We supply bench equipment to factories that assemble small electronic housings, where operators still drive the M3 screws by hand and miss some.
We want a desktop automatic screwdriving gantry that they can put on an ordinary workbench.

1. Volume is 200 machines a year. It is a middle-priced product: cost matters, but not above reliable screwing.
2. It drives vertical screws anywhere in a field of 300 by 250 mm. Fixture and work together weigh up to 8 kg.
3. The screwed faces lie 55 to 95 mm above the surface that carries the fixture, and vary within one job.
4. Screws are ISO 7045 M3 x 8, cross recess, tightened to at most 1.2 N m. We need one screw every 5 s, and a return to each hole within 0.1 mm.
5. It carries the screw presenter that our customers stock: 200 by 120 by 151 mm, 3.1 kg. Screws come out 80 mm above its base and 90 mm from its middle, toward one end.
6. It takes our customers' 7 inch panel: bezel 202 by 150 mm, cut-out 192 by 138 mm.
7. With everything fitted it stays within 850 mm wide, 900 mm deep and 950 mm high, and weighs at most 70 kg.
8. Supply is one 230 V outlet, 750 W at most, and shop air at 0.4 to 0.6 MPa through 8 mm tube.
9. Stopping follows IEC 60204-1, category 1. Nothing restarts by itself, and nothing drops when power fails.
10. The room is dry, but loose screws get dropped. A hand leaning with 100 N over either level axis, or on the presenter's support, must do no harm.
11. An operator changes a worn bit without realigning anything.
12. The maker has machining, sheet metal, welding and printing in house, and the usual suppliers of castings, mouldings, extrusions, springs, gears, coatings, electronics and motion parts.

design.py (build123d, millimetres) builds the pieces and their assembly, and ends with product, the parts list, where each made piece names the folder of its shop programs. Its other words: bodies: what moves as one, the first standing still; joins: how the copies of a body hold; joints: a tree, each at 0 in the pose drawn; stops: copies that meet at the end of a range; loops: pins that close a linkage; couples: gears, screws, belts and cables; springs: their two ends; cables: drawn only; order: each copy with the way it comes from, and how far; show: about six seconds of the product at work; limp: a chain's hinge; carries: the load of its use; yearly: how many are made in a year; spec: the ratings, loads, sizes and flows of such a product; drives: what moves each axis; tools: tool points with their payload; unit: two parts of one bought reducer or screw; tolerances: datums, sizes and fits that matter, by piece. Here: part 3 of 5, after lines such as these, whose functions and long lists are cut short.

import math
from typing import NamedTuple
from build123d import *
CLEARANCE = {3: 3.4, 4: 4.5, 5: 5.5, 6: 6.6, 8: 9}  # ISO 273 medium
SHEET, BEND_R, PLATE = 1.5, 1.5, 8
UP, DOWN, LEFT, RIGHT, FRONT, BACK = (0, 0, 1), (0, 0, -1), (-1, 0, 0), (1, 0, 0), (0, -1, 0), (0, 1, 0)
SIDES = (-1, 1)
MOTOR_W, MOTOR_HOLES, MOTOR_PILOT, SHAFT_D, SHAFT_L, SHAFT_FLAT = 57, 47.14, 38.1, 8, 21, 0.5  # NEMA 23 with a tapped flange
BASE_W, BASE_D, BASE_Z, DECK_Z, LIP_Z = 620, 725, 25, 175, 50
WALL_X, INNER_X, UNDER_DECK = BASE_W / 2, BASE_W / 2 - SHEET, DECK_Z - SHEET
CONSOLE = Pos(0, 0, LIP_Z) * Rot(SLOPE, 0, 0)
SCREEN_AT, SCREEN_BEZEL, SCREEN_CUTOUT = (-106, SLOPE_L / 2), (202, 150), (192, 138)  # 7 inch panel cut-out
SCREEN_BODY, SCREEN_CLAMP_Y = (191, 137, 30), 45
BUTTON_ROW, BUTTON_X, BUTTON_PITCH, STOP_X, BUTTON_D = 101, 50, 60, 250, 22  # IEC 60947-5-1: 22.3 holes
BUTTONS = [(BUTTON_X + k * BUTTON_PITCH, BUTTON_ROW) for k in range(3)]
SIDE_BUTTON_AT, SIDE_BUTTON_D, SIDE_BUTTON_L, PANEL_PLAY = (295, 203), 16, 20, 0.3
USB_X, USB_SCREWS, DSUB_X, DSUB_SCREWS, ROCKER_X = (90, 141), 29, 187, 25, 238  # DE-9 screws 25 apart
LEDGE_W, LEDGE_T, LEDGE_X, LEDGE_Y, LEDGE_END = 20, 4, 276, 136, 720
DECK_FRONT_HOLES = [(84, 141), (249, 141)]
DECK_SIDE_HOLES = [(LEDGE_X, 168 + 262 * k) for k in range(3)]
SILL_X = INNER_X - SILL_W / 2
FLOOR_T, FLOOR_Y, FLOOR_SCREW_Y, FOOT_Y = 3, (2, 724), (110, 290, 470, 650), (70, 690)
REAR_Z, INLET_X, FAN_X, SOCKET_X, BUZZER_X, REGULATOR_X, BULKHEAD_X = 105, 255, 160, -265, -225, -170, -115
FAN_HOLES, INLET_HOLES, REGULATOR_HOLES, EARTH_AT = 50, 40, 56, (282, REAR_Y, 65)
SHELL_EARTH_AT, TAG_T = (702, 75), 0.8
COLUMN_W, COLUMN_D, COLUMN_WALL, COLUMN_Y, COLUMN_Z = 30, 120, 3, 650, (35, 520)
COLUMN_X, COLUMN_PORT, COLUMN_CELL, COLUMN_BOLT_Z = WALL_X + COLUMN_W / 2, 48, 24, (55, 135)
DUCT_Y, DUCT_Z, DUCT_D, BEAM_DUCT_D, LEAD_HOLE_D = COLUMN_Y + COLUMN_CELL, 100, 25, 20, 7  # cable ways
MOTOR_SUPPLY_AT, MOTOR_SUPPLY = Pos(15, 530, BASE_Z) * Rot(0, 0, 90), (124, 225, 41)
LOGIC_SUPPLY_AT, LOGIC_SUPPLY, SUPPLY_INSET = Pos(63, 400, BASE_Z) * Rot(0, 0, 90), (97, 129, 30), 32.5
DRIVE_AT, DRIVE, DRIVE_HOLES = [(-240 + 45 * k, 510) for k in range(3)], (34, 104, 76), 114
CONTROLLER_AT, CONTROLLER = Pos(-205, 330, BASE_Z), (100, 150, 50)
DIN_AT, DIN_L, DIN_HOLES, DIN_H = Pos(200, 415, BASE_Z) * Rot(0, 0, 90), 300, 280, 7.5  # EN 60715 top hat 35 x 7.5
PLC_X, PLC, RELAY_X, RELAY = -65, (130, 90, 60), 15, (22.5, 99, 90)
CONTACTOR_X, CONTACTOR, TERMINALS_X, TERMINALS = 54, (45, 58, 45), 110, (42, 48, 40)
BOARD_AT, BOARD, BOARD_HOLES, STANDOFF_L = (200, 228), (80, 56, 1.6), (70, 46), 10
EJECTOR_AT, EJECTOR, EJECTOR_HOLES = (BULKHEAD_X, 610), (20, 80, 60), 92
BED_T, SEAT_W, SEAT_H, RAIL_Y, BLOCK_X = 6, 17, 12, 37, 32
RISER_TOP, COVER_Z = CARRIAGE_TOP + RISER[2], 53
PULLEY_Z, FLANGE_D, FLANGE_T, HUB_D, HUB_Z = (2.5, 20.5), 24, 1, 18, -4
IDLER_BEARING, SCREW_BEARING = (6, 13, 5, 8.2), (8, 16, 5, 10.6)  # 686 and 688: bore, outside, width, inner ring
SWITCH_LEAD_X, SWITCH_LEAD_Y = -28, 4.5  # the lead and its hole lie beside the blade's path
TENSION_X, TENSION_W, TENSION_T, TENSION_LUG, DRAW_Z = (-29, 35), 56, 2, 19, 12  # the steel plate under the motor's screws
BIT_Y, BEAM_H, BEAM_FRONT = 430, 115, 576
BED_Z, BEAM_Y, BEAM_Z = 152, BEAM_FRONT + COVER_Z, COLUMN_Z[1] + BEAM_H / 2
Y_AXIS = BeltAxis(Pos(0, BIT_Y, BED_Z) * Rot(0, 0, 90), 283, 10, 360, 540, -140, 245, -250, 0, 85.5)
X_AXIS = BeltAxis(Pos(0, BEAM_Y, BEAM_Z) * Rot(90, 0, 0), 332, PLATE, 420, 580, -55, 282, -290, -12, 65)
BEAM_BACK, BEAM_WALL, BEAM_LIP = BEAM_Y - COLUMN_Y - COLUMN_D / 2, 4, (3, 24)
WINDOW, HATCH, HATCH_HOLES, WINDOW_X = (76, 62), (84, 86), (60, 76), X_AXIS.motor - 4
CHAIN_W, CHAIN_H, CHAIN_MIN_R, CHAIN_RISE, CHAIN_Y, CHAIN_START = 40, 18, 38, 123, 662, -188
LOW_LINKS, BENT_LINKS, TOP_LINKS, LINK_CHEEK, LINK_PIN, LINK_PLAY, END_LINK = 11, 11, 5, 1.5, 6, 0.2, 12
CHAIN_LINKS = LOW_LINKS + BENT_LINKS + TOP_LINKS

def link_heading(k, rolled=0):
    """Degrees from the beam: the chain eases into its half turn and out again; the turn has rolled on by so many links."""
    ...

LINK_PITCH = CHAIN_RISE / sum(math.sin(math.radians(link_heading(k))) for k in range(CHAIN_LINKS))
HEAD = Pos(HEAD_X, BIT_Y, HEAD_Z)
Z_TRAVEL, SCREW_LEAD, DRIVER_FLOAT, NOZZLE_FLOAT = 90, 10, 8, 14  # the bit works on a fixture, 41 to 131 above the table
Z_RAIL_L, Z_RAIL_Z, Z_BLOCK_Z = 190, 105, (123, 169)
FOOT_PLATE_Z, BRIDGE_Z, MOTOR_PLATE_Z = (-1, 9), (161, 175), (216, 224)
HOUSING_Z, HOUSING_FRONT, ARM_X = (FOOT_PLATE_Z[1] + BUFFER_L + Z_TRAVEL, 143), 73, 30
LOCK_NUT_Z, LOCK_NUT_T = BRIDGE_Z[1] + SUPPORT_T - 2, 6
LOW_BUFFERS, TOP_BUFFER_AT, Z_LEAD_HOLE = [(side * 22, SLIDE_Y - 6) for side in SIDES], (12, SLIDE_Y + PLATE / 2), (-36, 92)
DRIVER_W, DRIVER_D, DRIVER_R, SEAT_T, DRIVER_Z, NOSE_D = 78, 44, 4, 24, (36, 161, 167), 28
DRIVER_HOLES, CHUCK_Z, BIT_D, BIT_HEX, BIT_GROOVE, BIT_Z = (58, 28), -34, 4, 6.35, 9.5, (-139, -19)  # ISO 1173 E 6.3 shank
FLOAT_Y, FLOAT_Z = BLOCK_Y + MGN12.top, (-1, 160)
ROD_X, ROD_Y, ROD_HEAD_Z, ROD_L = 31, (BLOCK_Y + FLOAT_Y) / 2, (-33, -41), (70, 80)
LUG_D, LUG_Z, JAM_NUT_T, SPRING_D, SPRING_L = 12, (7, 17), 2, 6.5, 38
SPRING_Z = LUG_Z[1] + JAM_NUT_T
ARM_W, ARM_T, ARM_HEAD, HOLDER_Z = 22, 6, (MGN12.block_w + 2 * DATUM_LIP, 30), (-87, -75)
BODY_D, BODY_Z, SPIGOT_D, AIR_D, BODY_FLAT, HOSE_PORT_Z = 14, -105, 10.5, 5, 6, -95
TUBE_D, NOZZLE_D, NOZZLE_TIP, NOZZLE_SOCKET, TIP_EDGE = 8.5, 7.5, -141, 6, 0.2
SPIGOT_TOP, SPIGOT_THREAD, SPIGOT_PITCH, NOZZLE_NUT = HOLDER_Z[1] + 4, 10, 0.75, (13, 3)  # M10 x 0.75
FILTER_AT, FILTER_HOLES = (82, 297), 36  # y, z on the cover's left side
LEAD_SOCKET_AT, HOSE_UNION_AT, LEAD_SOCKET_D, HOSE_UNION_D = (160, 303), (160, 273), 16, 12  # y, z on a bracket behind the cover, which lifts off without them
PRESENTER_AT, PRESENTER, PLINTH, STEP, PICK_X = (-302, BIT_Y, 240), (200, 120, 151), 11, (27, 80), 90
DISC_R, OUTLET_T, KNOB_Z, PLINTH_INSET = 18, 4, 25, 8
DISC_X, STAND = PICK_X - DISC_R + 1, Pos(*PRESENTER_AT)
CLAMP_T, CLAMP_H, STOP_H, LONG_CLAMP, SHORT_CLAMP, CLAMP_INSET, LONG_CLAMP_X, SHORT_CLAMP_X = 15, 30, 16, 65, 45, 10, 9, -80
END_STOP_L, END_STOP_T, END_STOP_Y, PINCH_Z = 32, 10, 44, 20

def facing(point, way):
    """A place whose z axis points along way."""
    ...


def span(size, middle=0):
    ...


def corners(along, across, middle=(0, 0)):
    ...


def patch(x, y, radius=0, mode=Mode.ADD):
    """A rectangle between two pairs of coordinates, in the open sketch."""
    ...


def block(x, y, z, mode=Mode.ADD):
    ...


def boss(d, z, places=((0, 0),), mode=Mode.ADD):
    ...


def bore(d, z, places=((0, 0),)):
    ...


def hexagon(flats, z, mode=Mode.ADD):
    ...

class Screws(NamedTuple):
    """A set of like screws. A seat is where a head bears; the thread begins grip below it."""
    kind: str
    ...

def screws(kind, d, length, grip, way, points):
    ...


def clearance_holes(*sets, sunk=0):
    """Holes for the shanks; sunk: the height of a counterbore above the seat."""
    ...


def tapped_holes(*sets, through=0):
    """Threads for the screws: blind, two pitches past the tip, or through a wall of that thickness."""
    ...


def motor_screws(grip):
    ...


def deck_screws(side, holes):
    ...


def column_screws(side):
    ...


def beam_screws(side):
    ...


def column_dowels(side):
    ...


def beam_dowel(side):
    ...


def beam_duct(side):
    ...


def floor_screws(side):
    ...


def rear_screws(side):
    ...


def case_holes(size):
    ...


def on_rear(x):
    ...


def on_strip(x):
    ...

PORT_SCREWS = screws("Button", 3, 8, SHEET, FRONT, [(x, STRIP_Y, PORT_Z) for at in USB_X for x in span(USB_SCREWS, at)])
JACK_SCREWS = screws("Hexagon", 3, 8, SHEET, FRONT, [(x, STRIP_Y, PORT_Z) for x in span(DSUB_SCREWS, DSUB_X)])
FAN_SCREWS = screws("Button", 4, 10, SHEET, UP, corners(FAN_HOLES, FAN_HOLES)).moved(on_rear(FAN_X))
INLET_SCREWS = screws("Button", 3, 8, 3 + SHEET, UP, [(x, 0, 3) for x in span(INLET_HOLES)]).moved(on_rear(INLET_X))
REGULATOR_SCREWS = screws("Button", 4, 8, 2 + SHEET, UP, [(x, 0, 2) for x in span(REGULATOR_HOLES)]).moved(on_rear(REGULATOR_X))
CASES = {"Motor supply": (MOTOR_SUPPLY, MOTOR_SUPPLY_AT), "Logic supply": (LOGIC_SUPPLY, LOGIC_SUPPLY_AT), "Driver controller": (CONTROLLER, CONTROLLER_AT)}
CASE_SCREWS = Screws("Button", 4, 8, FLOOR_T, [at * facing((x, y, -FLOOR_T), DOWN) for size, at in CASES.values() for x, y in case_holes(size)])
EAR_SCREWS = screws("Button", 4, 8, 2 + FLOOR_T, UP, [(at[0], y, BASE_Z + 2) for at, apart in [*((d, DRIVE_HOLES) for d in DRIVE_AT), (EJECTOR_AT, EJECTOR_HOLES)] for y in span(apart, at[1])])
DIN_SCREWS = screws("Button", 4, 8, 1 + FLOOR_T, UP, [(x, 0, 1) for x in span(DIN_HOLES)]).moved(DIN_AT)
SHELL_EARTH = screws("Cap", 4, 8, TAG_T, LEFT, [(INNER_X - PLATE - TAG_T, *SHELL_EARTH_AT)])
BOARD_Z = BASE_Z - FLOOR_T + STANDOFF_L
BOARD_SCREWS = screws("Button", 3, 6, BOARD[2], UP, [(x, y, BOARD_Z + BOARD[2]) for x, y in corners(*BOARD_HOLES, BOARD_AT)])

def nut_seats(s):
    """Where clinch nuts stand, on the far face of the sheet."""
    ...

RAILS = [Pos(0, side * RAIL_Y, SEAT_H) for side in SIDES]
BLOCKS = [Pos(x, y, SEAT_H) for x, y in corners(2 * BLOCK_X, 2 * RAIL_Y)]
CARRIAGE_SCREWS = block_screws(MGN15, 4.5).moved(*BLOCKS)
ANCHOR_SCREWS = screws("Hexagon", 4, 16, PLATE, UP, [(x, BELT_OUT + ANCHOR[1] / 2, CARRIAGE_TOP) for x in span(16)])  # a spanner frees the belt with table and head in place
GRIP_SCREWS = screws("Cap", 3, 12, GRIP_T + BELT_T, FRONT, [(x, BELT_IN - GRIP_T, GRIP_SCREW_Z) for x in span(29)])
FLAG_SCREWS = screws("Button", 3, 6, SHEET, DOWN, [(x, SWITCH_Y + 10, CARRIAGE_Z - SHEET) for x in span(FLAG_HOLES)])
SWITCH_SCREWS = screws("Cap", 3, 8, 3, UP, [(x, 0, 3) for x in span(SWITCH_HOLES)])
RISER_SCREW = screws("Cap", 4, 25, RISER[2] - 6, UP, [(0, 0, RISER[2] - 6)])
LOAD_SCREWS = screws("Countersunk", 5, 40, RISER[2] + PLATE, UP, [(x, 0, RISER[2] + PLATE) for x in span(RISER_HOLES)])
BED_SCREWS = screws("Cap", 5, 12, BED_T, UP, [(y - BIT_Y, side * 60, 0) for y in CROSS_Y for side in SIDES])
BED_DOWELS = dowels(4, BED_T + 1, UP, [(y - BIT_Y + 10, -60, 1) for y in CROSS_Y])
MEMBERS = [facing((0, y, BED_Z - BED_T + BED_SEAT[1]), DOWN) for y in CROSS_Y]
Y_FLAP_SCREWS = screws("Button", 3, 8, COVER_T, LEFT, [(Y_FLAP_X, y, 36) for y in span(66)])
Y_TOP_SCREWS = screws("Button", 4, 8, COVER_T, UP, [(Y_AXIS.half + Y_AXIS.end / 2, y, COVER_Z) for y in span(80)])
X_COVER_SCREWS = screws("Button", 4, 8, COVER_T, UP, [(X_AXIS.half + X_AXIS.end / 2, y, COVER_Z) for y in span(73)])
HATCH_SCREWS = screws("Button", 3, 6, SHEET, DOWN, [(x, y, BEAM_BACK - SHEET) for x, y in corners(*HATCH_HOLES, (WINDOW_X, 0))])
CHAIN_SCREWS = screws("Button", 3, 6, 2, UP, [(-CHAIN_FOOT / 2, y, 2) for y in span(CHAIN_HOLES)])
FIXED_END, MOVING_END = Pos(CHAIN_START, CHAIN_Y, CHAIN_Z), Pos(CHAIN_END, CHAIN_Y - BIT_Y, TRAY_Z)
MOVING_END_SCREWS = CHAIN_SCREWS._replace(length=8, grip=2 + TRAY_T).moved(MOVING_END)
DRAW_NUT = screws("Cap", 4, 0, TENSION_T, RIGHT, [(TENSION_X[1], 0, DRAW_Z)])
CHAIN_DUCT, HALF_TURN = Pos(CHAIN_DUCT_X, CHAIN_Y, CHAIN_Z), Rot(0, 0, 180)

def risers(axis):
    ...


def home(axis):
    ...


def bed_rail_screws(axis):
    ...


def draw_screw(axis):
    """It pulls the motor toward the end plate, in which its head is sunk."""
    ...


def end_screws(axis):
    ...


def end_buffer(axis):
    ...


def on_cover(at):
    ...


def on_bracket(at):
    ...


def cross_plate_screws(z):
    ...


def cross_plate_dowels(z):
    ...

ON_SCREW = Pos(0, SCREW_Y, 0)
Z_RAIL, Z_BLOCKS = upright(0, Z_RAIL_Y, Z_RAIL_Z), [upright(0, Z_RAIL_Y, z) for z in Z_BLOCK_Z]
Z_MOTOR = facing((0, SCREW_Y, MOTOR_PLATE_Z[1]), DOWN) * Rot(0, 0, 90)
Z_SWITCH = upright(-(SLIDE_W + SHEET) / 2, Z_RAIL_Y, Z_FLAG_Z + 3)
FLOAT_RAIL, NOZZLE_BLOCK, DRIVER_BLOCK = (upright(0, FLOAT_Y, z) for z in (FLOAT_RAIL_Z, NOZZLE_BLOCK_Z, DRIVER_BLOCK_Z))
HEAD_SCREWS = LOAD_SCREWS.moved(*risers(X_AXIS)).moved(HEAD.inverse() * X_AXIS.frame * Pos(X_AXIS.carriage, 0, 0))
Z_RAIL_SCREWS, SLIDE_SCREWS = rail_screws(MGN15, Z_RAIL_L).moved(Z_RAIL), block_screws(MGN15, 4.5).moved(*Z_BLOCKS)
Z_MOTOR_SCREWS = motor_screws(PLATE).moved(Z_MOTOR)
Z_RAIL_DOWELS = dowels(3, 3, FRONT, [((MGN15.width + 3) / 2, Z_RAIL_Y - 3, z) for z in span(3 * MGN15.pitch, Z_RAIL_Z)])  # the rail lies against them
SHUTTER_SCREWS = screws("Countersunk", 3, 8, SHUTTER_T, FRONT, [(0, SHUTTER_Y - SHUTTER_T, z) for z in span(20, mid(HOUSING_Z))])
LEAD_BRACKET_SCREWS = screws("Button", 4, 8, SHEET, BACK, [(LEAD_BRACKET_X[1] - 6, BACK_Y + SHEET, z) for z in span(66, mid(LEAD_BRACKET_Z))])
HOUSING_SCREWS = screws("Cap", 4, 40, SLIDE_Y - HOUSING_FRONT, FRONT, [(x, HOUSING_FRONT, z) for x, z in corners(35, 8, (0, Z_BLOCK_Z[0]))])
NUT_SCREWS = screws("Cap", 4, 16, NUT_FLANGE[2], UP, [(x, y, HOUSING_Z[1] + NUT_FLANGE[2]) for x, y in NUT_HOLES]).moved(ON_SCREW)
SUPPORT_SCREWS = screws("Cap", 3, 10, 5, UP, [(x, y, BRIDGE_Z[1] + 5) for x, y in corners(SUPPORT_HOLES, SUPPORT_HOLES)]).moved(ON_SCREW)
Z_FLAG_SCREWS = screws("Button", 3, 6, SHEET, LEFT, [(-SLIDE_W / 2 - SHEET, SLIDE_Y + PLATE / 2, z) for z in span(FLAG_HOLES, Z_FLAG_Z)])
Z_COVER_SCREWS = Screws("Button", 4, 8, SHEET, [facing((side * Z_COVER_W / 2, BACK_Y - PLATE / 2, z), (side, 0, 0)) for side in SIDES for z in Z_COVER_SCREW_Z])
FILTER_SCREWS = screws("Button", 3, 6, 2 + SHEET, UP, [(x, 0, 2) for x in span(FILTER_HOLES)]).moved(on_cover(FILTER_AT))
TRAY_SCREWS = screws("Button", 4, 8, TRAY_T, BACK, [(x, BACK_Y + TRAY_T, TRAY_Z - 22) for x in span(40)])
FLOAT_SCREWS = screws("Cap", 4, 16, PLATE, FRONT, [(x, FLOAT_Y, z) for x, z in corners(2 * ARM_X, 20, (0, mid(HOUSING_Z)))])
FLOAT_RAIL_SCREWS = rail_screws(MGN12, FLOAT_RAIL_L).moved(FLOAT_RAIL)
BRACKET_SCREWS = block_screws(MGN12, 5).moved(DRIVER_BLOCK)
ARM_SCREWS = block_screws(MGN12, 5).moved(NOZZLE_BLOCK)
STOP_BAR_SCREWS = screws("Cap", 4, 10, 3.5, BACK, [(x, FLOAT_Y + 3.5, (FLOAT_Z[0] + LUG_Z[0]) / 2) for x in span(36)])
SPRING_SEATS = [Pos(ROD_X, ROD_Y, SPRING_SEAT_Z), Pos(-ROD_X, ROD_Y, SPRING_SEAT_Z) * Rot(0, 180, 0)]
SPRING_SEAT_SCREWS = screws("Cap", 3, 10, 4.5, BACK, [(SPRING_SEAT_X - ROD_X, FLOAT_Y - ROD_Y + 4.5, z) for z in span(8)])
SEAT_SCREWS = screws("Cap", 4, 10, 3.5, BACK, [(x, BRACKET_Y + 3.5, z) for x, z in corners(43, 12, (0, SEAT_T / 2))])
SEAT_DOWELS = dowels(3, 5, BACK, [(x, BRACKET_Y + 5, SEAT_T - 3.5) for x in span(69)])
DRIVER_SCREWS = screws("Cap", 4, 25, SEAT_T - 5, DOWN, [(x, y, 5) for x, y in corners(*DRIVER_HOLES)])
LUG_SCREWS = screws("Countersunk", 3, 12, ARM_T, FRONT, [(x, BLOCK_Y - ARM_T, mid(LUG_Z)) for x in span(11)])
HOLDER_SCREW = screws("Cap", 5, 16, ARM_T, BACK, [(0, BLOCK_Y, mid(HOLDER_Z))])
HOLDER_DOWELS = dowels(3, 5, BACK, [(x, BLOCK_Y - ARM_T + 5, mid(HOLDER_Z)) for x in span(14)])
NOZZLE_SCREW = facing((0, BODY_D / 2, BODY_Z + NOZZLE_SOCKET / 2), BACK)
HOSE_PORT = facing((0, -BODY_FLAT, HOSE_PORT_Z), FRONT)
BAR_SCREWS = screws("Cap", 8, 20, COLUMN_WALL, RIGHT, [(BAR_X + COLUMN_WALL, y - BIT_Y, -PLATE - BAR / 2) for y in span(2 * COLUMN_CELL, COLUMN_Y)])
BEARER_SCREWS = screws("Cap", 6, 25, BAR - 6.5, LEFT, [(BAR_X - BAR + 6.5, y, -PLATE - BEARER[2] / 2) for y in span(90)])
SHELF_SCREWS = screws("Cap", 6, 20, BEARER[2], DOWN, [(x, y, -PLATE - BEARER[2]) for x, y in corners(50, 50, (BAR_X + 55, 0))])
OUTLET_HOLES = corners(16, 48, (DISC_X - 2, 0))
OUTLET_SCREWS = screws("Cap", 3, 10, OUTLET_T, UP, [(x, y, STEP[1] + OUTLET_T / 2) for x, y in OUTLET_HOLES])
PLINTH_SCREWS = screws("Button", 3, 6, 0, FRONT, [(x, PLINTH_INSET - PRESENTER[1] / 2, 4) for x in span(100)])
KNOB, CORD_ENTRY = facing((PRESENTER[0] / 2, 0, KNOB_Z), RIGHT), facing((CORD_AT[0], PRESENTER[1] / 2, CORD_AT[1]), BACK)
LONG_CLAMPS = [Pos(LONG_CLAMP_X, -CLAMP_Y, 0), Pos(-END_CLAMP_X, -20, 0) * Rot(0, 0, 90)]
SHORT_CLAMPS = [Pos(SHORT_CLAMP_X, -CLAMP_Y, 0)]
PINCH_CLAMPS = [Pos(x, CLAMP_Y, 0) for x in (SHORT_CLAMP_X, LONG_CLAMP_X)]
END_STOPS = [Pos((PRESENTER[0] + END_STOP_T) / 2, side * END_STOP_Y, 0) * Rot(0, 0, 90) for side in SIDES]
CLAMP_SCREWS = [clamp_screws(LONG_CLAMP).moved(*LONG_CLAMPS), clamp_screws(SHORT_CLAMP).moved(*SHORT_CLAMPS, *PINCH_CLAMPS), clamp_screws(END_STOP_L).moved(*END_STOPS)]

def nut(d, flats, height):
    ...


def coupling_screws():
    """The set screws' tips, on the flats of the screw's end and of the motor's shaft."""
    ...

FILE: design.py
def make_driver_spindle():
    """Rotor and reducer output, with the quick-change chuck."""
    with BuildPart() as spindle:
        boss(36, (DRIVER_Z[0] + 0.05, DRIVER_Z[1] - 15.05))
        boss(15, (CHUCK_Z, DRIVER_Z[0] + 1))
        hexagon(24, (-9, -0.5))
        boss(21, (-20, -9))
        hexagon(BIT_HEX + 0.02, (CHUCK_Z, BIT_Z[1]), Mode.SUBTRACT)
        with Locations((0, BIT_HEX / 2 + 1, BIT_Z[1] - BIT_GROOVE)):  # the latch's ball
            Sphere(1.5)
    return spindle.part


def make_bit():
    tip, top = BIT_Z
    with BuildPart() as bit:
        hexagon(BIT_HEX, (top - 21, top))
        bore(2 * BIT_HEX, span(2.3, top - BIT_GROOVE))
        boss(4.8, span(3, top - BIT_GROOVE))
        boss(BIT_D, (tip + 3, top))
        with Locations((0, 0, tip)):
            Cone(0.5, BIT_D / 2, 3, align=(Align.CENTER, Align.CENTER, Align.MIN))
            with GridLocations(3.8, 3.8, 2, 2):  # the flutes of the PH1 cross
                Box(3, 3, 8, mode=Mode.SUBTRACT)
    return bit.part


def make_nozzle_nut():
    return nut(SPIGOT_THREAD, *NOZZLE_NUT)


def make_hose_elbow():
    with BuildPart() as elbow:
        boss(5, (-3, 0))
        hexagon(8, (0, 3))
        boss(9, (3, 15))
        boss(8, (0, 14), [facing((0, 0, 10), RIGHT)])
        bore(2.5, (-3, 11))
        bore(3, (0, 14), [facing((0, 0, 10), RIGHT)])
    return elbow.part


def make_suction_filter():
    with BuildPart() as part:
        block(span(FILTER_HOLES + 8), span(12), (0, 2))
        block(span(12), span(12), (0, 20))
        for d, length in ((24, 26), (27, 8), (12, 44)):
            boss(d, span(length), [facing((0, 0, 22), BACK)])
        bore(CLEARANCE[3], (0, 2), [(x, 0) for x in span(FILTER_HOLES)])
    return part.part


def bulkhead(d, flats, out, elbow=False):
    with BuildPart() as part:
        boss(d, (-10, out))
        hexagon(flats, (0, 3))
        if elbow:  # its inner port is in the side
            boss(d - 2, (-17, 0))
    return part.part


def make_hose_union():
    return bulkhead(HOSE_UNION_D, 14, 5, elbow=True)


def make_lead_connector():
    return bulkhead(LEAD_SOCKET_D, 19, 8, elbow=True)


def make_air_union():
    return bulkhead(16, 19, 10)


def make_presenter_socket():
    return bulkhead(16, 19, 30)


def make_air_regulator():
    with BuildPart() as regulator:
        block(span(REGULATOR_HOLES + 12), span(20), (0, 2))
        block(span(40), span(32), (0, 46))
        for d, z in ((28, (0, 52)), (34, (-66, 0)), (8, (-76, 0))):
            boss(d, z, [facing((0, 0, 26), FRONT)])
        boss(38, (46, 62))
        boss(14, (0, 38), [facing((0, 0, 38), LEFT)])  # push-in inlet for 8 mm tube
        bore(8, (22, 38), [facing((0, 0, 38), LEFT)])
        bore(CLEARANCE[4], (0, 2), [(x, 0) for x in span(REGULATOR_HOLES)])
    return regulator.part


def eared_case(size, holes):
    block(span(size[0]), span(size[1]), (0, size[2]))
    block(span(size[0]), span(holes + 10), (0, 2))
    bore(CLEARANCE[4], (0, 2), [(0, y) for y in span(holes)])


def make_vacuum_ejector():
    with BuildPart() as ejector:
        eared_case(EJECTOR, EJECTOR_HOLES)
        boss(13, span(EJECTOR[1] + 3), [facing((0, 0, 40), BACK)])
        block(span(12), span(40), (EJECTOR[2], EJECTOR[2] + 8))
    return ejector.part


# ================================================================ bought: presenter
def presenter_outline(inset=0):
    (length, _, height), (step_x, step_z) = PRESENTER, STEP
    with BuildSketch(Plane.XZ) as side:
        Polygon((inset - length / 2, PLINTH), (length / 2 - inset, PLINTH), (length / 2 - inset, step_z - inset), (step_x - inset, step_z - inset), (step_x - inset, height - inset), (inset - length / 2, height - inset), align=None)
        fillet(side.vertices().group_by(Axis.Y)[-1], 9 - inset)
        fillet(side.vertices().group_by(Axis.Y)[1], 4)
    return side.sketch


def presenter_lid(mode):
    block((-62, 4), span(PRESENTER[1] - 9), (PRESENTER[2] - 2, PRESENTER[2]), mode)


def presenter_window(mode):
    block((-76, -6), (-PRESENTER[1] / 2, 1 - PRESENTER[1] / 2), (100, 135), mode)


def make_presenter_case():
    with BuildPart() as case:
        extrude(presenter_outline(), PRESENTER[1] / 2, both=True)
        block(span(2 * PRESENTER[0]), span(PRESENTER[1] - 6), (0, 2 * PRESENTER[2]), Mode.SUBTRACT)
        extrude(presenter_outline(2), PRESENTER[1] / 2, both=True)
        block(span(PRESENTER[0] - 2 * PLINTH_INSET), span(PRESENTER[1] - 2 * PLINTH_INSET), (0, PLINTH))
        tapped_holes(PLINTH_SCREWS)
        presenter_window(Mode.SUBTRACT)
        bore(12, (-10, 0), [CORD_ENTRY])
        bore(3, (STEP[1] - 10, STEP[1]), OUTLET_HOLES)
        with BuildSketch(Plane(KNOB).offset(6)):  # the knob that sets the rail's width
            Circle(22)
            with PolarLocations(24, 10):
                Circle(4, mode=Mode.SUBTRACT)
        extrude(amount=9)
        boss(16, (-3, 18), [KNOB])
    return case.part


def make_presenter_cover():
    with BuildPart() as cover:
        extrude(presenter_outline(), PRESENTER[1] / 2 - 3, both=True)
        extrude(presenter_outline(2), PRESENTER[1] / 2, both=True, mode=Mode.SUBTRACT)
        presenter_lid(Mode.SUBTRACT)
        bore(17, (-3, 0), [KNOB])
        block((STEP[0] + 6, PRESENTER[0]), span(64), (STEP[1] - 30, STEP[1]), Mode.SUBTRACT)
        block((STEP[0] - 1, STEP[0]), (10, 50), (STEP[1] + 15, PRESENTER[2] - 12), Mode.SUBTRACT)
        block((-88, -76), (25, 45), (PRESENTER[2], PRESENTER[2] + 3))
        boss(5, (PRESENTER[2], PRESENTER[2] + 1.5), [(-86, -35)])
    return cover.part


def make_presenter_lid():
    with BuildPart() as lid:
        presenter_lid(Mode.ADD)
        block((-40, -22), (15, 30), (PRESENTER[2], PRESENTER[2] + 3))
    return lid.part


def make_presenter_window():
    with BuildPart() as window:
        presenter_window(Mode.ADD)
    return window.part


def make_presenter_outlet():
    """Guide plate, notched disc, rail holder and the two light-beam sensors."""
    deck = STEP[1]
    with BuildPart() as outlet:
        block((STEP[0] + 6, PRESENTER[0] / 2 - 2), span(62), span(OUTLET_T, deck))
        boss(2 * DISC_R, (deck, deck + 4), [(DISC_X, 0)])
        with Locations((DISC_X, 0, deck + 4)), PolarLocations(PICK_X - DISC_X, 4):
            Hole(1.6, 5)
        block((STEP[0] + 6, STEP[0] + 32), (-22, -8), (deck, deck + 22))
        bore(8, (-4, 0), [facing((x, -22, deck + 14), FRONT) for x in span(12, STEP[0] + 19)])
        boss(5, (0, 2), [facing((x, -22, deck + 6), FRONT) for x in span(8, STEP[0] + 19)])  # screw heads
        boss(5, (deck + 22, deck + 25), [(x, -14) for x in span(19, STEP[0] + 19)])
        block((STEP[0] + 6, DISC_X - DISC_R + 3), span(5), (deck, deck + 8))
        boss(5.5, (deck, deck + 6), [(DISC_X, 0)])
        for side in SIDES:
            block(span(10, PICK_X), span(9, side * 25), (deck, deck + 9))
        clearance_holes(OUTLET_SCREWS)
    return outlet.part


# ================================================================ bought: controls and electrics
def make_touchscreen():
    with BuildPart() as panel:
        with BuildSketch():
            RectangleRounded(*SCREEN_BEZEL, 5)
        extrude(amount=5)
        chamfer(panel.edges().group_by(Axis.Z)[-1], 1.5)
        block(span(SCREEN_BEZEL[0] - 4), span(102), (4.5, 5), Mode.SUBTRACT)
        block(span(155), span(87), (3, 5), Mode.SUBTRACT)
        block(span(SCREEN_BODY[0]), span(SCREEN_BODY[1]), (-SCREEN_BODY[2], 0))
        block(span(70), span(14), (-SCREEN_BODY[2] - 8, 0))  # supply, serial and USB sockets
        for x, y in corners(SCREEN_BODY[0], 2 * SCREEN_CLAMP_Y):
            block(span(8, x), span(10, y), (-20, -14), Mode.SUBTRACT)
    return panel.part


def make_touchscreen_glass():
    with BuildPart() as glass:
        block(span(155), span(87), (3, 4.2))
    return glass.part


def make_screen_clamp():
    with BuildPart() as clamp:
        block((-4, 12), span(10), (-20, -14))
        bore(4, (-20, -14), [(6, 0)])
    return clamp.part


def push_button(d, bezel, depth):
    with BuildPart() as button:
        boss(bezel, (0, 2.5))
        chamfer(button.edges().sort_by(Axis.Z)[-1], 1)
        boss(d, (-14, 0))
        boss(d - 3, (-depth, 0))
        bore(d - 4, (1, 3))
    return button.part


def make_button_body():
    return push_button(BUTTON_D, 25, 34)


def make_side_button():
    return push_button(SIDE_BUTTON_D, 18, SIDE_BUTTON_L)


def make_start_cap():
    with BuildPart() as cap:
        boss(BUTTON_D - 4.4, (1, 3.5))
        fillet(cap.edges().sort_by(Axis.Z)[-1], 1)
    return cap.part


def make_reset_cap():
    return make_start_cap()


def make_repeat_cap():
    return make_start_cap()


def make_emergency_stop():
    with BuildPart() as stop:
        boss(29, (0, 10))
        boss(BUTTON_D, (-14, 0))
        boss(BUTTON_D - 2, (-42, 0))
    return stop.part


def make_emergency_stop_head():
    with BuildPart() as head:
        boss(40, (18, 30))
        fillet(head.edges().sort_by(Axis.Z)[-1], 4)
        boss(22, (10, 18))
        bore(21, (29.4, 30))
    return head.part


def panel_socket(apart, mouth, hollow, proud, flank=90):
    with BuildPart() as socket:
        block(span(apart + 8), span(12), (-SHEET - 7, -SHEET))
        for size, start, mode in ((mouth, -24, Mode.ADD), (hollow, -6, Mode.SUBTRACT)):
            with BuildSketch(Plane.XY.offset(start)) as shell:
                Trapezoid(*size, flank, rotation=180)
                fillet(shell.vertices(), size[1] / 8)
            extrude(amount=proud - start, mode=mode)
        block(span(hollow[0] - 3), (-hollow[1] / 2 + 2, hollow[1] / 2 - 1), (-6, proud - 0.5))
        bore(3, (-SHEET - 7, -SHEET), [(x, 0) for x in span(apart)])
    return socket.part


def make_usb_socket():
    return panel_socket(USB_SCREWS, (14.5, 7.5), (12.5, 5.1), 0.5)


def make_debug_socket():
    return panel_socket(DSUB_SCREWS, (18, 9.5), (16.5, 8.2), 4.5, flank=80)


def make_power_rocker():
    with BuildPart() as rocker:
        block(span(21), span(15), (0, 2))
        block(span(19), span(12.7), (-11, 0))
        block(span(7.8), span(4.8), (-17.1, 0))
        with BuildSketch(Plane.XZ):
            Polygon((-8.3, 2), (8.3, 2), (8.3, 5.1), (-8.3, 3), align=None)
            Polygon((-10.1, -SHEET), (-9.4, -6), (9.4, -6), (10.1, -SHEET), align=None)  # sprung barbs
        extrude(amount=5, both=True)
    return rocker.part


def make_mains_inlet():
    with BuildPart() as inlet:
        block(span(50), span(36), (0, 3))
        block(span(27.5), span(31.5), (-40, 0))
        block(span(24), (-13, 3), (-13, 3), Mode.SUBTRACT)
        for x, y in ((-7, -3), (7, -3), (0, -7)):
            block(span(2, x), span(4, y), (-13, 0))
        bore(CLEARANCE[3], (0, 3), [(x, 0) for x in span(INLET_HOLES)])
    return inlet.part


def make_buzzer():
    return push_button(BUTTON_D, 29, 36)


def make_fan():
    with BuildPart() as fan:
        with BuildSketch(Plane.XY.offset(-SHEET)):
            RectangleRounded(60, 60, 4)
            Circle(28.5, mode=Mode.SUBTRACT)
            Circle(13)
            with PolarLocations(20, 4):
                Rectangle(19, 3)
            with Locations(*corners(FAN_HOLES, FAN_HOLES)):
                Circle(2, mode=Mode.SUBTRACT)
        extrude(amount=-25)
    return fan.part


def floor_case(size):
    """A closed case with threads in its underside and a terminal strip along the front of its top."""
    with BuildPart() as case:
        block(span(size[0]), span(size[1]), (0, size[2]))
        block(span(size[0] - 20), span(14, 10 - size[1] / 2), (0, size[2] + 6))
        bore(4, (0, 7), case_holes(size))
    return case.part


def make_motor_supply():
    return floor_case(MOTOR_SUPPLY)


def make_logic_supply():
    return floor_case(LOGIC_SUPPLY)


def make_driver_controller():
    return floor_case(CONTROLLER)


def make_stepper_drive():
    with BuildPart() as drive:
        eared_case(DRIVE, DRIVE_HOLES)
        with Locations((0, 0, DRIVE[2])), GridLocations(0, 24, 1, 4):  # plugs: pulses, supply, encoder, motor
            Box(12, 20, 16)
        with Locations((DRIVE[0] / 2, 0, DRIVE[2])), GridLocations(0, 9, 1, 11):
            Box(14, 5, 2 * DRIVE[2] - 8, mode=Mode.SUBTRACT)
    return drive.part

def make_din_rail():
    with BuildPart() as rail:
        with BuildSketch(Plane.YZ):
            patch(span(27), (0, DIN_H))
            patch(span(35), (DIN_H - 1, DIN_H))
            patch(span(25), (1, DIN_H), mode=Mode.SUBTRACT)
        extrude(amount=DIN_L / 2, both=True)
        bore(CLEARANCE[4], (0, 1), [(x, 0) for x in span(DIN_HOLES)])
    return rail.part


def rail_module(size):
    """A housing that clips on the top-hat rail, with a plain shoulder on each side."""
    with BuildPart() as module:
        with BuildSketch(Plane.YZ):
            patch(span(size[1]), (DIN_H - 4, size[2]))
            patch(span(size[1] - 32), (DIN_H, size[2] + 12))
            patch(span(35), (DIN_H - 1, DIN_H), mode=Mode.SUBTRACT)
            patch(span(32), (0, DIN_H), mode=Mode.SUBTRACT)
        extrude(amount=size[0] / 2, both=True)
    return module.part


def make_plc():
    return rail_module(PLC)


def make_terminal_block():
    return rail_module(TERMINALS)


def make_contactor():
    return rail_module(CONTACTOR)


def make_safety_relay():
    return rail_module(RELAY)


# ================================================================ where each copy stands, in the order of assembly
PLACES, BODIES, FASTENERS = {}, {"frame": []}, {}
JOINS = []
NORMS = {"Cap": "ISO4762", "Hexagon": "ISO4017", "Button": "ISO7380", "Countersunk": "ISO10642", "Set": "ISO4026"}


def place(piece, places=(Pos(),), body="frame"):
    """Sets copies of a piece on a body, and gives their names."""
    known = PLACES.setdefault(piece, [])
    names = [f"{piece}-{len(known) + k + 1}" for k in range(len(places))]
    known += places
    BODIES.setdefault(body, []).extend(names)
    return names


def last(piece):
    return f"{piece}-{len(PLACES[piece])}"


def way_of(at, way=UP):
    return [round(v, 4) + 0 for v in (at * Pos(*way)).position - at.position]


def point_of(at, point=(0, 0, 0)):
    return [round(v, 3) + 0 for v in (at * Pos(*point)).position]


def put(names, way=None, travel=60):
    return {"put": names, "from": list(way), "travel": travel} if way else {"put": names}


def join(names, to, how):
    JOINS.extend([name, other, how] for name in names for other in to)
    return names


def group(name, steps, way, travel):
    return [{"group": name, "steps": steps}, put([f"@{name}"], way, travel)]


def drive_in(s, at=Pos(), body="frame", locked=False):
    """The step that drives a set of screws; all that travel are locked."""
    piece = f"{s.kind} screw M{s.d}x{s.length}" + (", thread lock" if locked or body != "frame" else "")
    FASTENERS[piece] = s
    seats = [at * seat for seat in s.seats]
    return put(place(piece, seats, body), way_of(seats[0]), s.length + (8 if s.kind == "Cap" else 2))


def pin(s, hosts, at=Pos(), body="frame", way=UP):
    """The step that presses a set of dowels in."""
    seats = [at * seat * Pos(0, 0, -s.length) for seat in s.seats]
    return put(join(place(f"Dowel {s.d}x{s.length}", seats, body), hosts, "press"), way_of(seats[0], way), s.length + 4)


def set_screws(d, length, tips, at=Pos(), body="frame"):
    return drive_in(Screws("Set", d, length, 0, [tip * Pos(0, 0, length) for tip in tips]), at, body, locked=True)


def clinch(s, sheet, at=Pos(), body="frame"):  # in painted sheets, nuts and studs are pressed in before the coat
    seats = [at * seat for seat in nut_seats(s)]
    return put(join(place(f"Clinch nut M{s.d}", seats, body), [sheet], "press"), way_of(seats[0]), 5)


def through_panel(pieces, nut_piece, at, body="frame"):
    """A unit goes in from outside, and its nut follows from behind."""
    return [put([name for piece in pieces for name in place(piece, [at], body)], way_of(at), 50),
            put(place(nut_piece, [at * facing((0, 0, -SHEET), DOWN)], body), way_of(at, DOWN), 45)]


def line_hole(piece, at, host, body="frame"):
    return put(join(place(piece, [at], body), [host], "press"), way_of(at), 20)


def shell_steps():
    walls = ["Left wall-1", "Right wall-1"]
    steps = [put(place("Left wall"))]
    for side, wall in zip(SIDES, walls):
        inward = (-side, 0, 0)
        fittings = [put(join(place("Sill", [Pos(side * SILL_X, 0, BASE_Z)]), [wall], "weld"), inward),
                    put(join(place("Column pad", [Pos((side - 1) * (INNER_X - PLATE / 2), 0, 0)]), [wall], "weld"), inward),
                    put(join(place("Side ledge", [Pos(side * LEDGE_X, 0, UNDER_DECK - LEDGE_T / 2) * Rot(0, 90 - 90 * side, 0)]), [wall], "weld"), inward)]
        if side > 0:
            steps += group("right side", [put(place("Right wall")), *fittings], RIGHT, 80)
        else:
            steps += [*fittings,
                      put(join(place("Front cross member", MEMBERS[:1]), walls, "weld"), RIGHT),
                      put(join(place("Rear cross member", MEMBERS[1:]), ["Column pad-1", "Column pad-2"], "weld"), RIGHT)]
    for k, turn in enumerate((180, 0)):
        steps.append(put(join(place("Front ledge", [Pos(0, LEDGE_Y, UNDER_DECK - LEDGE_T / 2) * Rot(0, turn, 0)]), [f"Side ledge-{k + 1}", "Console-1"], "weld"), UP))
    steps += [put(join(place("Port strip"), walls, "weld"), FRONT), put(join(place("Console"), walls, "weld"), UP, 160)]  # TIG seams, ground flush
    return [*steps, *[line_hole("Column grommet", facing((side * (INNER_X - PLATE), DUCT_Y, DUCT_Z), (-side, 0, 0)), f"Column pad-{k + 1}") for k, side in enumerate(SIDES)]]


def console_steps():
    screen = CONSOLE * Pos(*SCREEN_AT)
    steps = [put(place("Touchscreen", [screen]) + join(place("Touchscreen glass", [screen]), ["Touchscreen-1"], "glue"), way_of(screen))]
    for turn in (Pos(), HALF_TURN):
        clamps = [screen * turn * Pos(SCREEN_BODY[0] / 2, y, 0) for y in span(2 * SCREEN_CLAMP_Y)]
        steps += [put(join(place("Screen clamp", clamps), ["Touchscreen-1"], "clamp"), way_of(clamps[0], RIGHT), 10),
                  drive_in(screws("Cap", 4, 25, 0, DOWN, [(6, 0, -SHEET - 25)]).moved(*clamps))]
    for cap, at in zip(("Start cap", "Reset cap", "Repeat cap"), BUTTONS):
        steps += through_panel(["Button body", cap], "Ring nut", CONSOLE * Pos(*at))
    steps += through_panel(["Emergency stop", "Emergency stop head"], "Ring nut", CONSOLE * Pos(STOP_X, BUTTON_ROW))
    for side in SIDES:
        button, its_nut = through_panel(["Side button"], "Panel nut", Pos(side * SIDE_BUTTON_AT[0], SIDE_BUTTON_AT[1], DECK_Z))
        steps += [button, {"put": its_nut["put"], "path": [[0, 0, -30], [-side * 60, 0, 0], [0, 0, -140]]}]
    return [*steps, put(place("USB socket", [on_strip(x) for x in USB_X]) + place("Debug socket", [on_strip(DSUB_X)]), BACK, 20), drive_in(PORT_SCREWS), drive_in(JACK_SCREWS),
            put(join(place("Power rocker", [on_strip(ROCKER_X)]), ["Port strip-1"], "snap"), FRONT, 30)]


def floor_steps():
    def on_floor(piece, *spots):
        return place(piece, [Pos(*at, BASE_Z) for at in spots])

    plate = "Floor plate-1"
    steps = [put(place("Floor plate")), clinch(EAR_SCREWS, plate), clinch(DIN_SCREWS, plate),
             put(join(place("Standoff", [Pos(x, y, BASE_Z - FLOOR_T) for x, y in corners(*BOARD_HOLES, BOARD_AT)]), [plate], "press"), DOWN, 15),
             put([name for piece, (size, at) in CASES.items() for name in place(piece, [at])], UP), drive_in(CASE_SCREWS),
             put(on_floor("Stepper drive", *DRIVE_AT) + on_floor("Vacuum ejector", EJECTOR_AT), UP), drive_in(EAR_SCREWS),
             put(place("DIN rail", [DIN_AT]), UP), drive_in(DIN_SCREWS)]
    for piece, x in (("Safety relay", RELAY_X), ("Contactor", CONTACTOR_X), ("Terminal block", TERMINALS_X), ("PLC", PLC_X)):
        steps.append(put(join(place(piece, [DIN_AT * Pos(x, 0, 0)]), ["DIN rail-1"], "snap"), UP))
    steps += [put(place("Output board", [Pos(*BOARD_AT, BOARD_Z)]), UP), drive_in(BOARD_SCREWS)]
    return [*group("electrics", steps, DOWN, 160), drive_in(floor_screws(-1)), drive_in(floor_screws(1)),
            put(place("Foot", [Pos(side * SILL_X, y, 0) for side in SIDES for y in FOOT_Y]), DOWN, 20)]


def rear_steps():
    panel, stud = "Rear panel-1", facing(EARTH_AT, FRONT)
    steps = [put(place("Rear panel")), clinch(INLET_SCREWS, panel), clinch(REGULATOR_SCREWS, panel),
             put(join(place("Earth stud", [stud * Pos(0, 0, -SHEET)]), [panel], "press"), BACK, 15),
             put(place("Earth tag", [stud]), FRONT, 15), put(place("Lock nut", [stud * Pos(0, 0, TAG_T)]), FRONT, 15),
             put(place("Mains inlet", [on_rear(INLET_X)]) + place("Air regulator", [on_rear(REGULATOR_X)]), BACK), drive_in(INLET_SCREWS), drive_in(REGULATOR_SCREWS),
             put(place("Fan", [on_rear(FAN_X)]), FRONT), drive_in(FAN_SCREWS),
             *through_panel(["Presenter socket"], "Panel nut", on_rear(SOCKET_X)), *through_panel(["Air union"], "Panel nut", on_rear(BULKHEAD_X)),
             *through_panel(["Buzzer"], "Ring nut", on_rear(BUZZER_X))]
    shell_earth = [put(place("Earth tag", [SHELL_EARTH.seats[0] * Pos(0, 0, -TAG_T)]), LEFT, 10), drive_in(SHELL_EARTH)]  # both tags lie on spots kept bare of paint
    return [*shell_earth, *group("rear panel", steps, BACK, 60), drive_in(rear_screws(-1)), drive_in(rear_screws(1))]


def belt_axis_steps(name, axis, bed, rail, body):
    """Rails, motor, idler, belt and saddle on a bed that stands on the bench."""
    at, out, rotor, idler = axis.frame, way_of(axis.frame), f"{name} rotor", f"{name} idler"
    moving, motor, wheel, post = at * Pos(axis.carriage, 0, 0), at * Pos(axis.motor, 0, -BED_T), at * Pos(axis.motor, 0, 0), at * Pos(axis.idler, 0, 0)
    steps = [put(place(rail, [at * r for r in RAILS]), out), drive_in(bed_rail_screws(axis), at), put(place("Home switch", [at * home(axis)]), out), drive_in(SWITCH_SCREWS, at * home(axis))]
    steps += [line_hole("Lead grommet", at * home(axis) * Pos(SWITCH_LEAD_X, SWITCH_LEAD_Y, 0), bed)]
    steps += [put(place("Rail block", [moving * b for b in pair], body), way_of(at, LEFT), axis.rail) for pair in (BLOCKS[2:], BLOCKS[:2])]
    steps += group(f"{name} motor", [put(place("Belt motor", [motor]) + place("Belt motor rotor", [motor], rotor)), put(place("Pulley", [wheel], rotor), out, 30),
                                     set_screws(4, 5, [facing((SHAFT_D / 2 - SHAFT_FLAT, 0, (HUB_Z + PULLEY_Z[0]) / 2), RIGHT)], wheel, rotor)], way_of(at, DOWN), 120)
    steps += group(f"{name} tension plate", [put(place("Tension plate", [wheel])), clinch(DRAW_NUT, last("Tension plate"), wheel)], out, 40)
    steps += [drive_in(motor_screws(BED_T + TENSION_T), motor, locked=True),  # drawn tight once the draw screw has tensioned the belt
              put(join(place("Idler pin", [post]), [bed], "glue"), out, 30)]
    bearings = [(post * Pos(0, 0, PULLEY_Z[0]), DOWN), (post * Pos(0, 0, PULLEY_Z[1] - IDLER_BEARING[2]), UP)]
    wheel_steps = [put(place("Idler", [post], idler))]
    wheel_steps += [put(place("Idler bearing inner", [b]) + join(place("Idler bearing outer", [b], idler), [last("Idler")], "press"), way_of(at, way), 10) for b, way in bearings]
    wheel_steps.insert(2, put(place("Idler spacer", [post]), out, 20))
    steps += [*group(f"{name} idler", wheel_steps, out, 40), put(place("Washer", [post * Pos(0, 0, PULLEY_Z[1])]), out, 10),
              drive_in(screws("Button", 3, 6, 0, UP, [(0, 0, PULLEY_Z[1] + 0.5)]), post, locked=True)]
    # the belt's ends are clamped on the bench; the loop is laid round both wheels with the motor slid in
    steps += group(f"{name} belt loop", [put(place("Belt anchor", [moving], body)), put(place(f"{name} belt", [at]), out, 30),
                                         put(place("Belt clamp", [moving], body), out, 30), drive_in(GRIP_SCREWS, moving, body)], out, 40)
    steps += group(f"{name} saddle", [put(place(f"{name} saddle", [moving], body)), put(place("Home flag", [moving], body), way_of(at, DOWN), 30), drive_in(FLAG_SCREWS, moving, body)], out, 60)
    return [*steps, drive_in(CARRIAGE_SCREWS, moving, body), drive_in(ANCHOR_SCREWS, moving, body),
            put(place("Riser", [moving * r for r in risers(axis)], body), out), drive_in(RISER_SCREW.moved(*risers(axis)), moving, body)]


def end_plate_steps(piece, axis, turn):
    at = axis.frame * turn
    steps = [put(place(piece, [at])), put(place("End buffer", [at * end_buffer(axis)]), way_of(at, LEFT), 10)]
    return [*group(last(piece).lower(), steps, way_of(at, RIGHT), 30), drive_in(end_screws(axis), at)]


def y_steps():
    at = Y_AXIS.frame
    steps = [put(place("Y bed", [at])), pin(BED_DOWELS, ["Y bed-1"], at), *belt_axis_steps("Y", Y_AXIS, "Y bed-1", "Long rail", "table"),
             *end_plate_steps("Y rear plate", Y_AXIS, Pos()), *end_plate_steps("Y front plate", Y_AXIS, HALF_TURN), drive_in(draw_screw(Y_AXIS), at, locked=True)]
    return [*group("Y module", steps, UP, 140), drive_in(BED_SCREWS, at)]


def deck_steps():
    at, moving = Y_AXIS.frame, Y_AXIS.frame * Pos(Y_AXIS.carriage, 0, 0)
    steps = [put(place("Y cover", [at]), UP), drive_in(Y_FLAP_SCREWS, at), drive_in(Y_TOP_SCREWS, at)]
    for side in SIDES:
        steps += [{"put": place("Deck plate", [Pos(0, 0, DECK_Z - SHEET / 2) * Rot(0, 90 - 90 * side, 0)]), "path": [[0, 0, 3], [side * 4, 0, 0], [0, 0, 1.5], [side * 15, 0, 0], [0, 0, 60]]},
                  drive_in(deck_screws(side, DECK_FRONT_HOLES + DECK_SIDE_HOLES))]
    return [*steps, put(place("Table", [Pos(0, BIT_Y + Y_AXIS.carriage, BED_Z + RISER_TOP)], "table"), UP), drive_in(LOAD_SCREWS.moved(*risers(Y_AXIS)), moving, "table")]


def plugs(s, reach, host, piece="Column plug"):
    seats = [seat * Pos(0, 0, reach) for seat in s.seats]
    return put(join(place(piece, seats), [host], "snap"), way_of(seats[0]), 10)


def bridge_steps():
    """Y bed and columns are set true on the empty shell and reamed with it; their dowels bring them back there."""
    at, steps = X_AXIS.frame, []
    for side, piece, pad in zip(SIDES, ("Left column", "Right column"), ("Column pad-1", "Column pad-2")):
        steps += [pin(column_dowels(side), [pad], way=DOWN), put(place(piece, [Pos(side * COLUMN_X, COLUMN_Y, 0)]), (side, 0, 0)), drive_in(column_screws(side)),
                  plugs(column_screws(side), COLUMN_W - COLUMN_WALL, last(piece)), pin(beam_dowel(side), [last(piece)])]
    beam = [put(place("X beam", [at])), *belt_axis_steps("X", X_AXIS, "X beam-1", "Beam rail", "head"), line_hole("Chain grommet", CHAIN_DUCT, "X beam-1"),
            *[{"put": join(place("Beam grommet", [beam_duct(side)]), ["X beam-1"], "press"), "path": [[0, 0, 8], [side * 40, 0, 0]]} for side in SIDES],
            put(place("Motor hatch", [at * Pos(WINDOW_X, 0, BEAM_BACK)]), BACK, 10), drive_in(HATCH_SCREWS, at)]
    steps += group("X module", beam, UP, 60)
    for side, turn in zip(SIDES, (HALF_TURN, Pos())):
        steps += [{**drive_in(beam_screws(side)), "travel": BEAM_H + 25}, *end_plate_steps("X end plate", X_AXIS, turn),
                  plugs(beam_screws(side), BEAM_H - BEAM_WALL, "X beam-1", "Beam plug")]
    return [*steps, drive_in(draw_screw(X_AXIS), at, locked=True), put(place("X cover", [at]), FRONT), drive_in(X_COVER_SCREWS.moved(Pos(), HALF_TURN), at)]


def link_turn(k, rolled=0):
    return link_heading(k, rolled) - link_heading(k - 1, rolled)


def chain_pins():
    """The place of each link, at its first pin; the last pin is that of the moving end."""
    pins = [FIXED_END * Pos(END_LINK, 0, CHAIN_H / 2)]
    for k in range(CHAIN_LINKS):
        pins.append(pins[-1] * Pos(LINK_PITCH, 0, 0) * Rot(0, -link_turn(k + 1), 0))
    return pins


def chain_steps():  # the chain comes ready joined and is laid in whole
    links = [name for k, at in enumerate(LINKS) for name in place("Chain link", [at], f"link {k + 1}")]
    up = Pos(0, 0, CHAIN_H / 2)
    return [{"put": [name], "in_place": "opened"} for name in place("Chain fixed end", [FIXED_END * up]) + links + place("Chain moving end", [HEAD * MOVING_END * up], "head")]


def cross_plate_steps(z):
    return [pin(cross_plate_dowels(z), ["Z back plate-1"], HEAD, "head"), drive_in(cross_plate_screws(z), HEAD, "head")]


def z_steps():
    """Dowels put both bearings and the motor in line with the rail; the nut finds its own place, and is tightened last."""
    screw, low = HEAD * ON_SCREW, HEAD * ON_SCREW * Pos(0, 0, FOOT_PLATE_Z[1] - SCREW_BEARING[2])
    steps = [put(place("Z back plate", [HEAD], "head")), pin(Z_RAIL_DOWELS, ["Z back plate-1"], HEAD, "head"), put(place("Z rail", [HEAD * Z_RAIL], "head"), FRONT), drive_in(Z_RAIL_SCREWS, HEAD, "head"),
             *[put(place("Rail block", [HEAD * b], "lift"), UP, Z_RAIL_L) for b in Z_BLOCKS],
             put(place("Home switch", [HEAD * Z_SWITCH], "head"), FRONT), drive_in(SWITCH_SCREWS, HEAD * Z_SWITCH, "head"),
             put(place("Z slide", [HEAD], "lift"), FRONT), drive_in(SLIDE_SCREWS, HEAD, "lift"), put(place("Z flag", [HEAD], "lift"), FRONT), drive_in(Z_FLAG_SCREWS, HEAD, "lift")]
    steps += group("ball screw", [
        put(place("Ball screw", [screw], "Z screw") + place("Ball nut", [screw * Pos(0, 0, HOUSING_Z[1])], "lift")),
        put(place("Nut housing", [HEAD], "lift"), DOWN, 160), drive_in(NUT_SCREWS, HEAD, "lift"),
        put(join(place("Screw bearing inner", [low], "Z screw"), ["Ball screw-1"], "press") + place("Screw bearing outer", [low], "head"), DOWN, 10),
        *group("fixed bearing", [put(place("Z bearing bridge", [HEAD], "head")), put(place("Screw support", [screw], "head") + place("Screw support inner", [screw], "Z screw"), UP, 30),
                                 drive_in(SUPPORT_SCREWS, HEAD, "head")], UP, 60),
        put(place("Bearing lock nut", [screw * Pos(0, 0, LOCK_NUT_Z)], "Z screw"), UP, 30),
        put(place("Coupling", [screw], "Z screw"), UP, 20), set_screws(4, 6, coupling_screws()[:1], screw, "Z screw")], FRONT, 90)
    steps += cross_plate_steps(BRIDGE_Z)
    steps += group("foot plate", [put(place("Z foot plate", [HEAD], "head")), put(place("Buffer", [HEAD * Pos(*at, FOOT_PLATE_Z[1]) for at in LOW_BUFFERS], "head"), UP, 10)], DOWN, 30)
    steps += cross_plate_steps(FOOT_PLATE_Z)
    steps += group("Z motor", [
        put(place("Z motor plate", [HEAD], "head")), line_hole("Lead grommet", HEAD * Pos(*Z_LEAD_HOLE, MOTOR_PLATE_Z[1]), "Z motor plate-1", "head"),
        put(place("Z motor", [HEAD * Z_MOTOR], "head") + place("Z motor rotor", [HEAD * Z_MOTOR], "Z screw"), UP, 30),
        drive_in(Z_MOTOR_SCREWS, HEAD, "head"), put(place("Buffer", [HEAD * facing((*TOP_BUFFER_AT, MOTOR_PLATE_Z[0]), DOWN)], "head"), DOWN, 20)], UP, 160)
    steps += [*cross_plate_steps(MOTOR_PLATE_Z), set_screws(4, 6, coupling_screws()[1:], screw, "Z screw"), drive_in(HOUSING_SCREWS, HEAD, "lift")]
    grips = [put(join(place("Cable grip", [at * Pos(0, 0, CHAIN_H / 2)], body), [end], "press"), LEFT, 15)
             for at, body, end in ((FIXED_END, "frame", "Chain fixed end-1"), (HEAD * MOVING_END, "head", "Chain moving end-1"))]
    tray = [put(place("Chain bracket", [HEAD], "head")), clinch(MOVING_END_SCREWS, "Chain bracket-1", HEAD, "head")]
    leads = [put(place("Lead bracket", [HEAD], "head")), *through_panel(["Lead connector"], "Panel nut", HEAD * on_bracket(LEAD_SOCKET_AT), "head"),
             *through_panel(["Hose union"], "Union nut", HEAD * on_bracket(HOSE_UNION_AT), "head")]
    return [*group("Z module", steps, FRONT, 60), drive_in(HEAD_SCREWS, HEAD, "head"), put(place("Slot shutter", [HEAD], "lift"), FRONT, 20), drive_in(SHUTTER_SCREWS, HEAD, "lift"),
            *group("chain bracket", tray, BACK, 30), drive_in(TRAY_SCREWS, HEAD, "head"), *group("lead bracket", leads, LEFT, 40), drive_in(LEAD_BRACKET_SCREWS, HEAD, "head"),
            *chain_steps(), drive_in(CHAIN_SCREWS, FIXED_END), drive_in(MOVING_END_SCREWS, HEAD, "head"), *grips]


def z_cover_steps():
    cover = [put(place("Z cover", [HEAD], "head")), clinch(FILTER_SCREWS, "Z cover-1", HEAD, "head"),
             put(place("Suction filter", [HEAD * on_cover(FILTER_AT)], "head"), LEFT, 20), drive_in(FILTER_SCREWS, HEAD, "head")]
    return [*group("Z cover", cover, UP, 350), *[drive_in(Z_COVER_SCREWS._replace(seats=Z_COVER_SCREWS.seats[k:k + 2]), HEAD, "head") for k in (0, 2)]]


def float_steps():
    driver, nozzle = "driver", "nozzle"
    steps = [put(place("Float plate", [HEAD], "lift")), put(place("Float rail", [HEAD * FLOAT_RAIL], "lift"), FRONT), drive_in(FLOAT_RAIL_SCREWS, HEAD, "lift"),
             put(place("Float block", [HEAD * NOZZLE_BLOCK], nozzle), UP, 150), put(place("Float block", [HEAD * DRIVER_BLOCK], driver), UP, 90),
             put(place("Stop bar", [HEAD], "lift") + place("Spring seat", [HEAD * s for s in SPRING_SEATS], "lift"), FRONT),
             drive_in(STOP_BAR_SCREWS, HEAD, "lift"), drive_in(SPRING_SEAT_SCREWS.moved(*SPRING_SEATS), HEAD, "lift")]
    steps = [*group("float slide", steps, FRONT, 30), drive_in(FLOAT_SCREWS, HEAD, "lift")]
    steps += group("nozzle arm", [put(place("Nozzle arm", [HEAD], nozzle)), put(place("Nozzle lug", [HEAD], nozzle), BACK, 10), drive_in(LUG_SCREWS, HEAD, nozzle),
                                  put(place("Nozzle holder", [HEAD], nozzle), FRONT, 10), pin(HOLDER_DOWELS, ["Nozzle arm-1"], HEAD, nozzle), drive_in(HOLDER_SCREW, HEAD, nozzle)], FRONT, 40)
    steps += [drive_in(ARM_SCREWS, HEAD, nozzle)]
    steps += group("driver bracket", [put(place("Driver bracket", [HEAD], driver)), put(place("Driver seat", [HEAD], driver), FRONT, 10),
                                      pin(SEAT_DOWELS, ["Driver bracket-1"], HEAD, driver), drive_in(SEAT_SCREWS, HEAD, driver)], FRONT, 70)
    top = HEAD * Pos(0, 0, DRIVER_Z[2])
    unit = [name for piece in ("Driver body", "Driver flange", "Driver cap") for name in place(piece, [HEAD], driver)] + place("Driver socket", [top], driver) + place("Driver spindle", [HEAD], "spindle")
    steps += [drive_in(BRACKET_SCREWS, HEAD, driver), put(unit, UP, 200), drive_in(DRIVER_SCREWS, HEAD, driver), put(place("Driver plug", [top], driver), UP, 20)]
    for side, body, z, length, stroke in zip(SIDES, (nozzle, driver), ROD_HEAD_Z, ROD_L, (NOZZLE_FLOAT, DRIVER_FLOAT)):
        rod = HEAD * Pos(side * ROD_X, ROD_Y, 0)
        rod_steps = [put(place(f"{body.title()} rod", [rod * facing((0, 0, z), DOWN)], body)), put(place("Lock nut", [rod * facing((0, 0, FLOAT_Z[0] - stroke), DOWN)], body), UP, length)]
        steps += [*group(f"{body} rod", rod_steps, DOWN, 50), {"put": place("Jam nut", [rod * Pos(0, 0, LUG_Z[1])], body), "path": [[0, 0, 25], [side * 30, 0, 0]]},
                  put(place(f"{body.title()} spring", [rod * Pos(0, 0, SPRING_Z)], "lift"), UP, 50), set_screws(8, 10, [Pos(0, 0, SPRING_Z + SPRING_L)], rod, "lift")]
    return steps


def nozzle_steps():
    """As at each change of bit: it goes up through holder and nut into the chuck's ball latch, and the suction body slides up over it."""
    steps = [put(place("Suction body", [HEAD], "nozzle")), put(join(place("Bit bush", [HEAD * Pos(0, 0, SPIGOT_TOP)], "nozzle"), ["Suction body-1"], "press"), UP, 15),
             put(place("Hose elbow", [HEAD * ELBOW], "nozzle"), FRONT, 10),
             put(place("Nozzle", [HEAD * Pos(0, 0, NOZZLE_TIP)], "nozzle"), DOWN, 20), set_screws(3, 4, [NOZZLE_SCREW * Pos(0, 0, (NOZZLE_D - BODY_D) / 2)], HEAD, "nozzle")]
    return [put(place("Nozzle nut", [HEAD * Pos(0, 0, HOLDER_Z[1])], "nozzle"), FRONT, 30), put(join(place("Bit", [HEAD], "spindle"), ["Driver spindle-1"], "snap"), DOWN, 75),
            *group("nozzle", steps, DOWN, 75)]


def presenter_steps():
    shelf = [put(place("Shelf", [STAND]))]
    shelf += [put(place(piece, [STAND * at for at in spots]), UP, 10) for piece, spots in (("Long fence", LONG_CLAMPS), ("Short fence", SHORT_CLAMPS), ("Pinch block", PINCH_CLAMPS), ("End fence", END_STOPS))]
    shelf += [*[drive_in(s, STAND) for s in CLAMP_SCREWS], put(place("Shelf bearer", [STAND]), DOWN, 10), drive_in(SHELF_SCREWS, STAND), put(place("Shelf arm", [STAND]), DOWN, 30), drive_in(BEARER_SCREWS, STAND)]
    unit = [name for part in ("case", "cover", "lid", "window", "outlet") for name in place(f"Presenter {part}", [STAND])]
    join(["Presenter window-1"], ["Presenter case-1"], "glue")
    join(["Presenter lid-1"], ["Presenter case-1"], "rests")
    presenter = [put(unit), drive_in(OUTLET_SCREWS, STAND), drive_in(PLINTH_SCREWS, STAND), put(place("Cable gland", [STAND * CORD_ENTRY]), BACK, 15)]  # the presenter comes with these fitted
    return [*group("shelf", shelf, LEFT, 160), {**drive_in(BAR_SCREWS, STAND), "travel": 50}, plugs(BAR_SCREWS.moved(STAND), COLUMN_W - COLUMN_WALL, "Left column-1"),
            *group("presenter", presenter, UP, 40), set_screws(6, 10, [at * facing((0, -CLAMP_T / 2, PINCH_Z), BACK) for at in PINCH_CLAMPS], STAND)]


ELBOW = HOSE_PORT * Rot(0, 0, 48)
*LINKS, LAST_PIN = chain_pins()
ORDER = [*shell_steps(), *console_steps(), *floor_steps(), *rear_steps(), *y_steps(), *bridge_steps(), *deck_steps(), *z_steps(), *float_steps(), *nozzle_steps(), *z_cover_steps(), *presenter_steps()]  # cables and hoses are laid before the rear panel, deck plates, end plates and Z cover close them in

# ================================================================ cables and hoses
def bends(d, body, points, at=Pos()):
    """A run along straight lines, with bends of over three diameters' radius."""
    path = [Vector(point_of(at, p)) for p in points]
    ways = [(b - a).normalized() for a, b in zip(path, path[1:])]
    stations = [(path[0], ways[0])]
    for corner, before, after in zip(path[1:], ways, ways[1:]):
        back = max(3.2 * d * math.tan(math.radians(before.get_angle(after)) / 2), 3)
        stations += [(corner - before * back, before), (corner + after * back, after)]
    return [[body, [round(v, 2) for v in p], [round(v, 3) for v in way]] for p, way in [*stations, (path[-1], ways[-1])]]
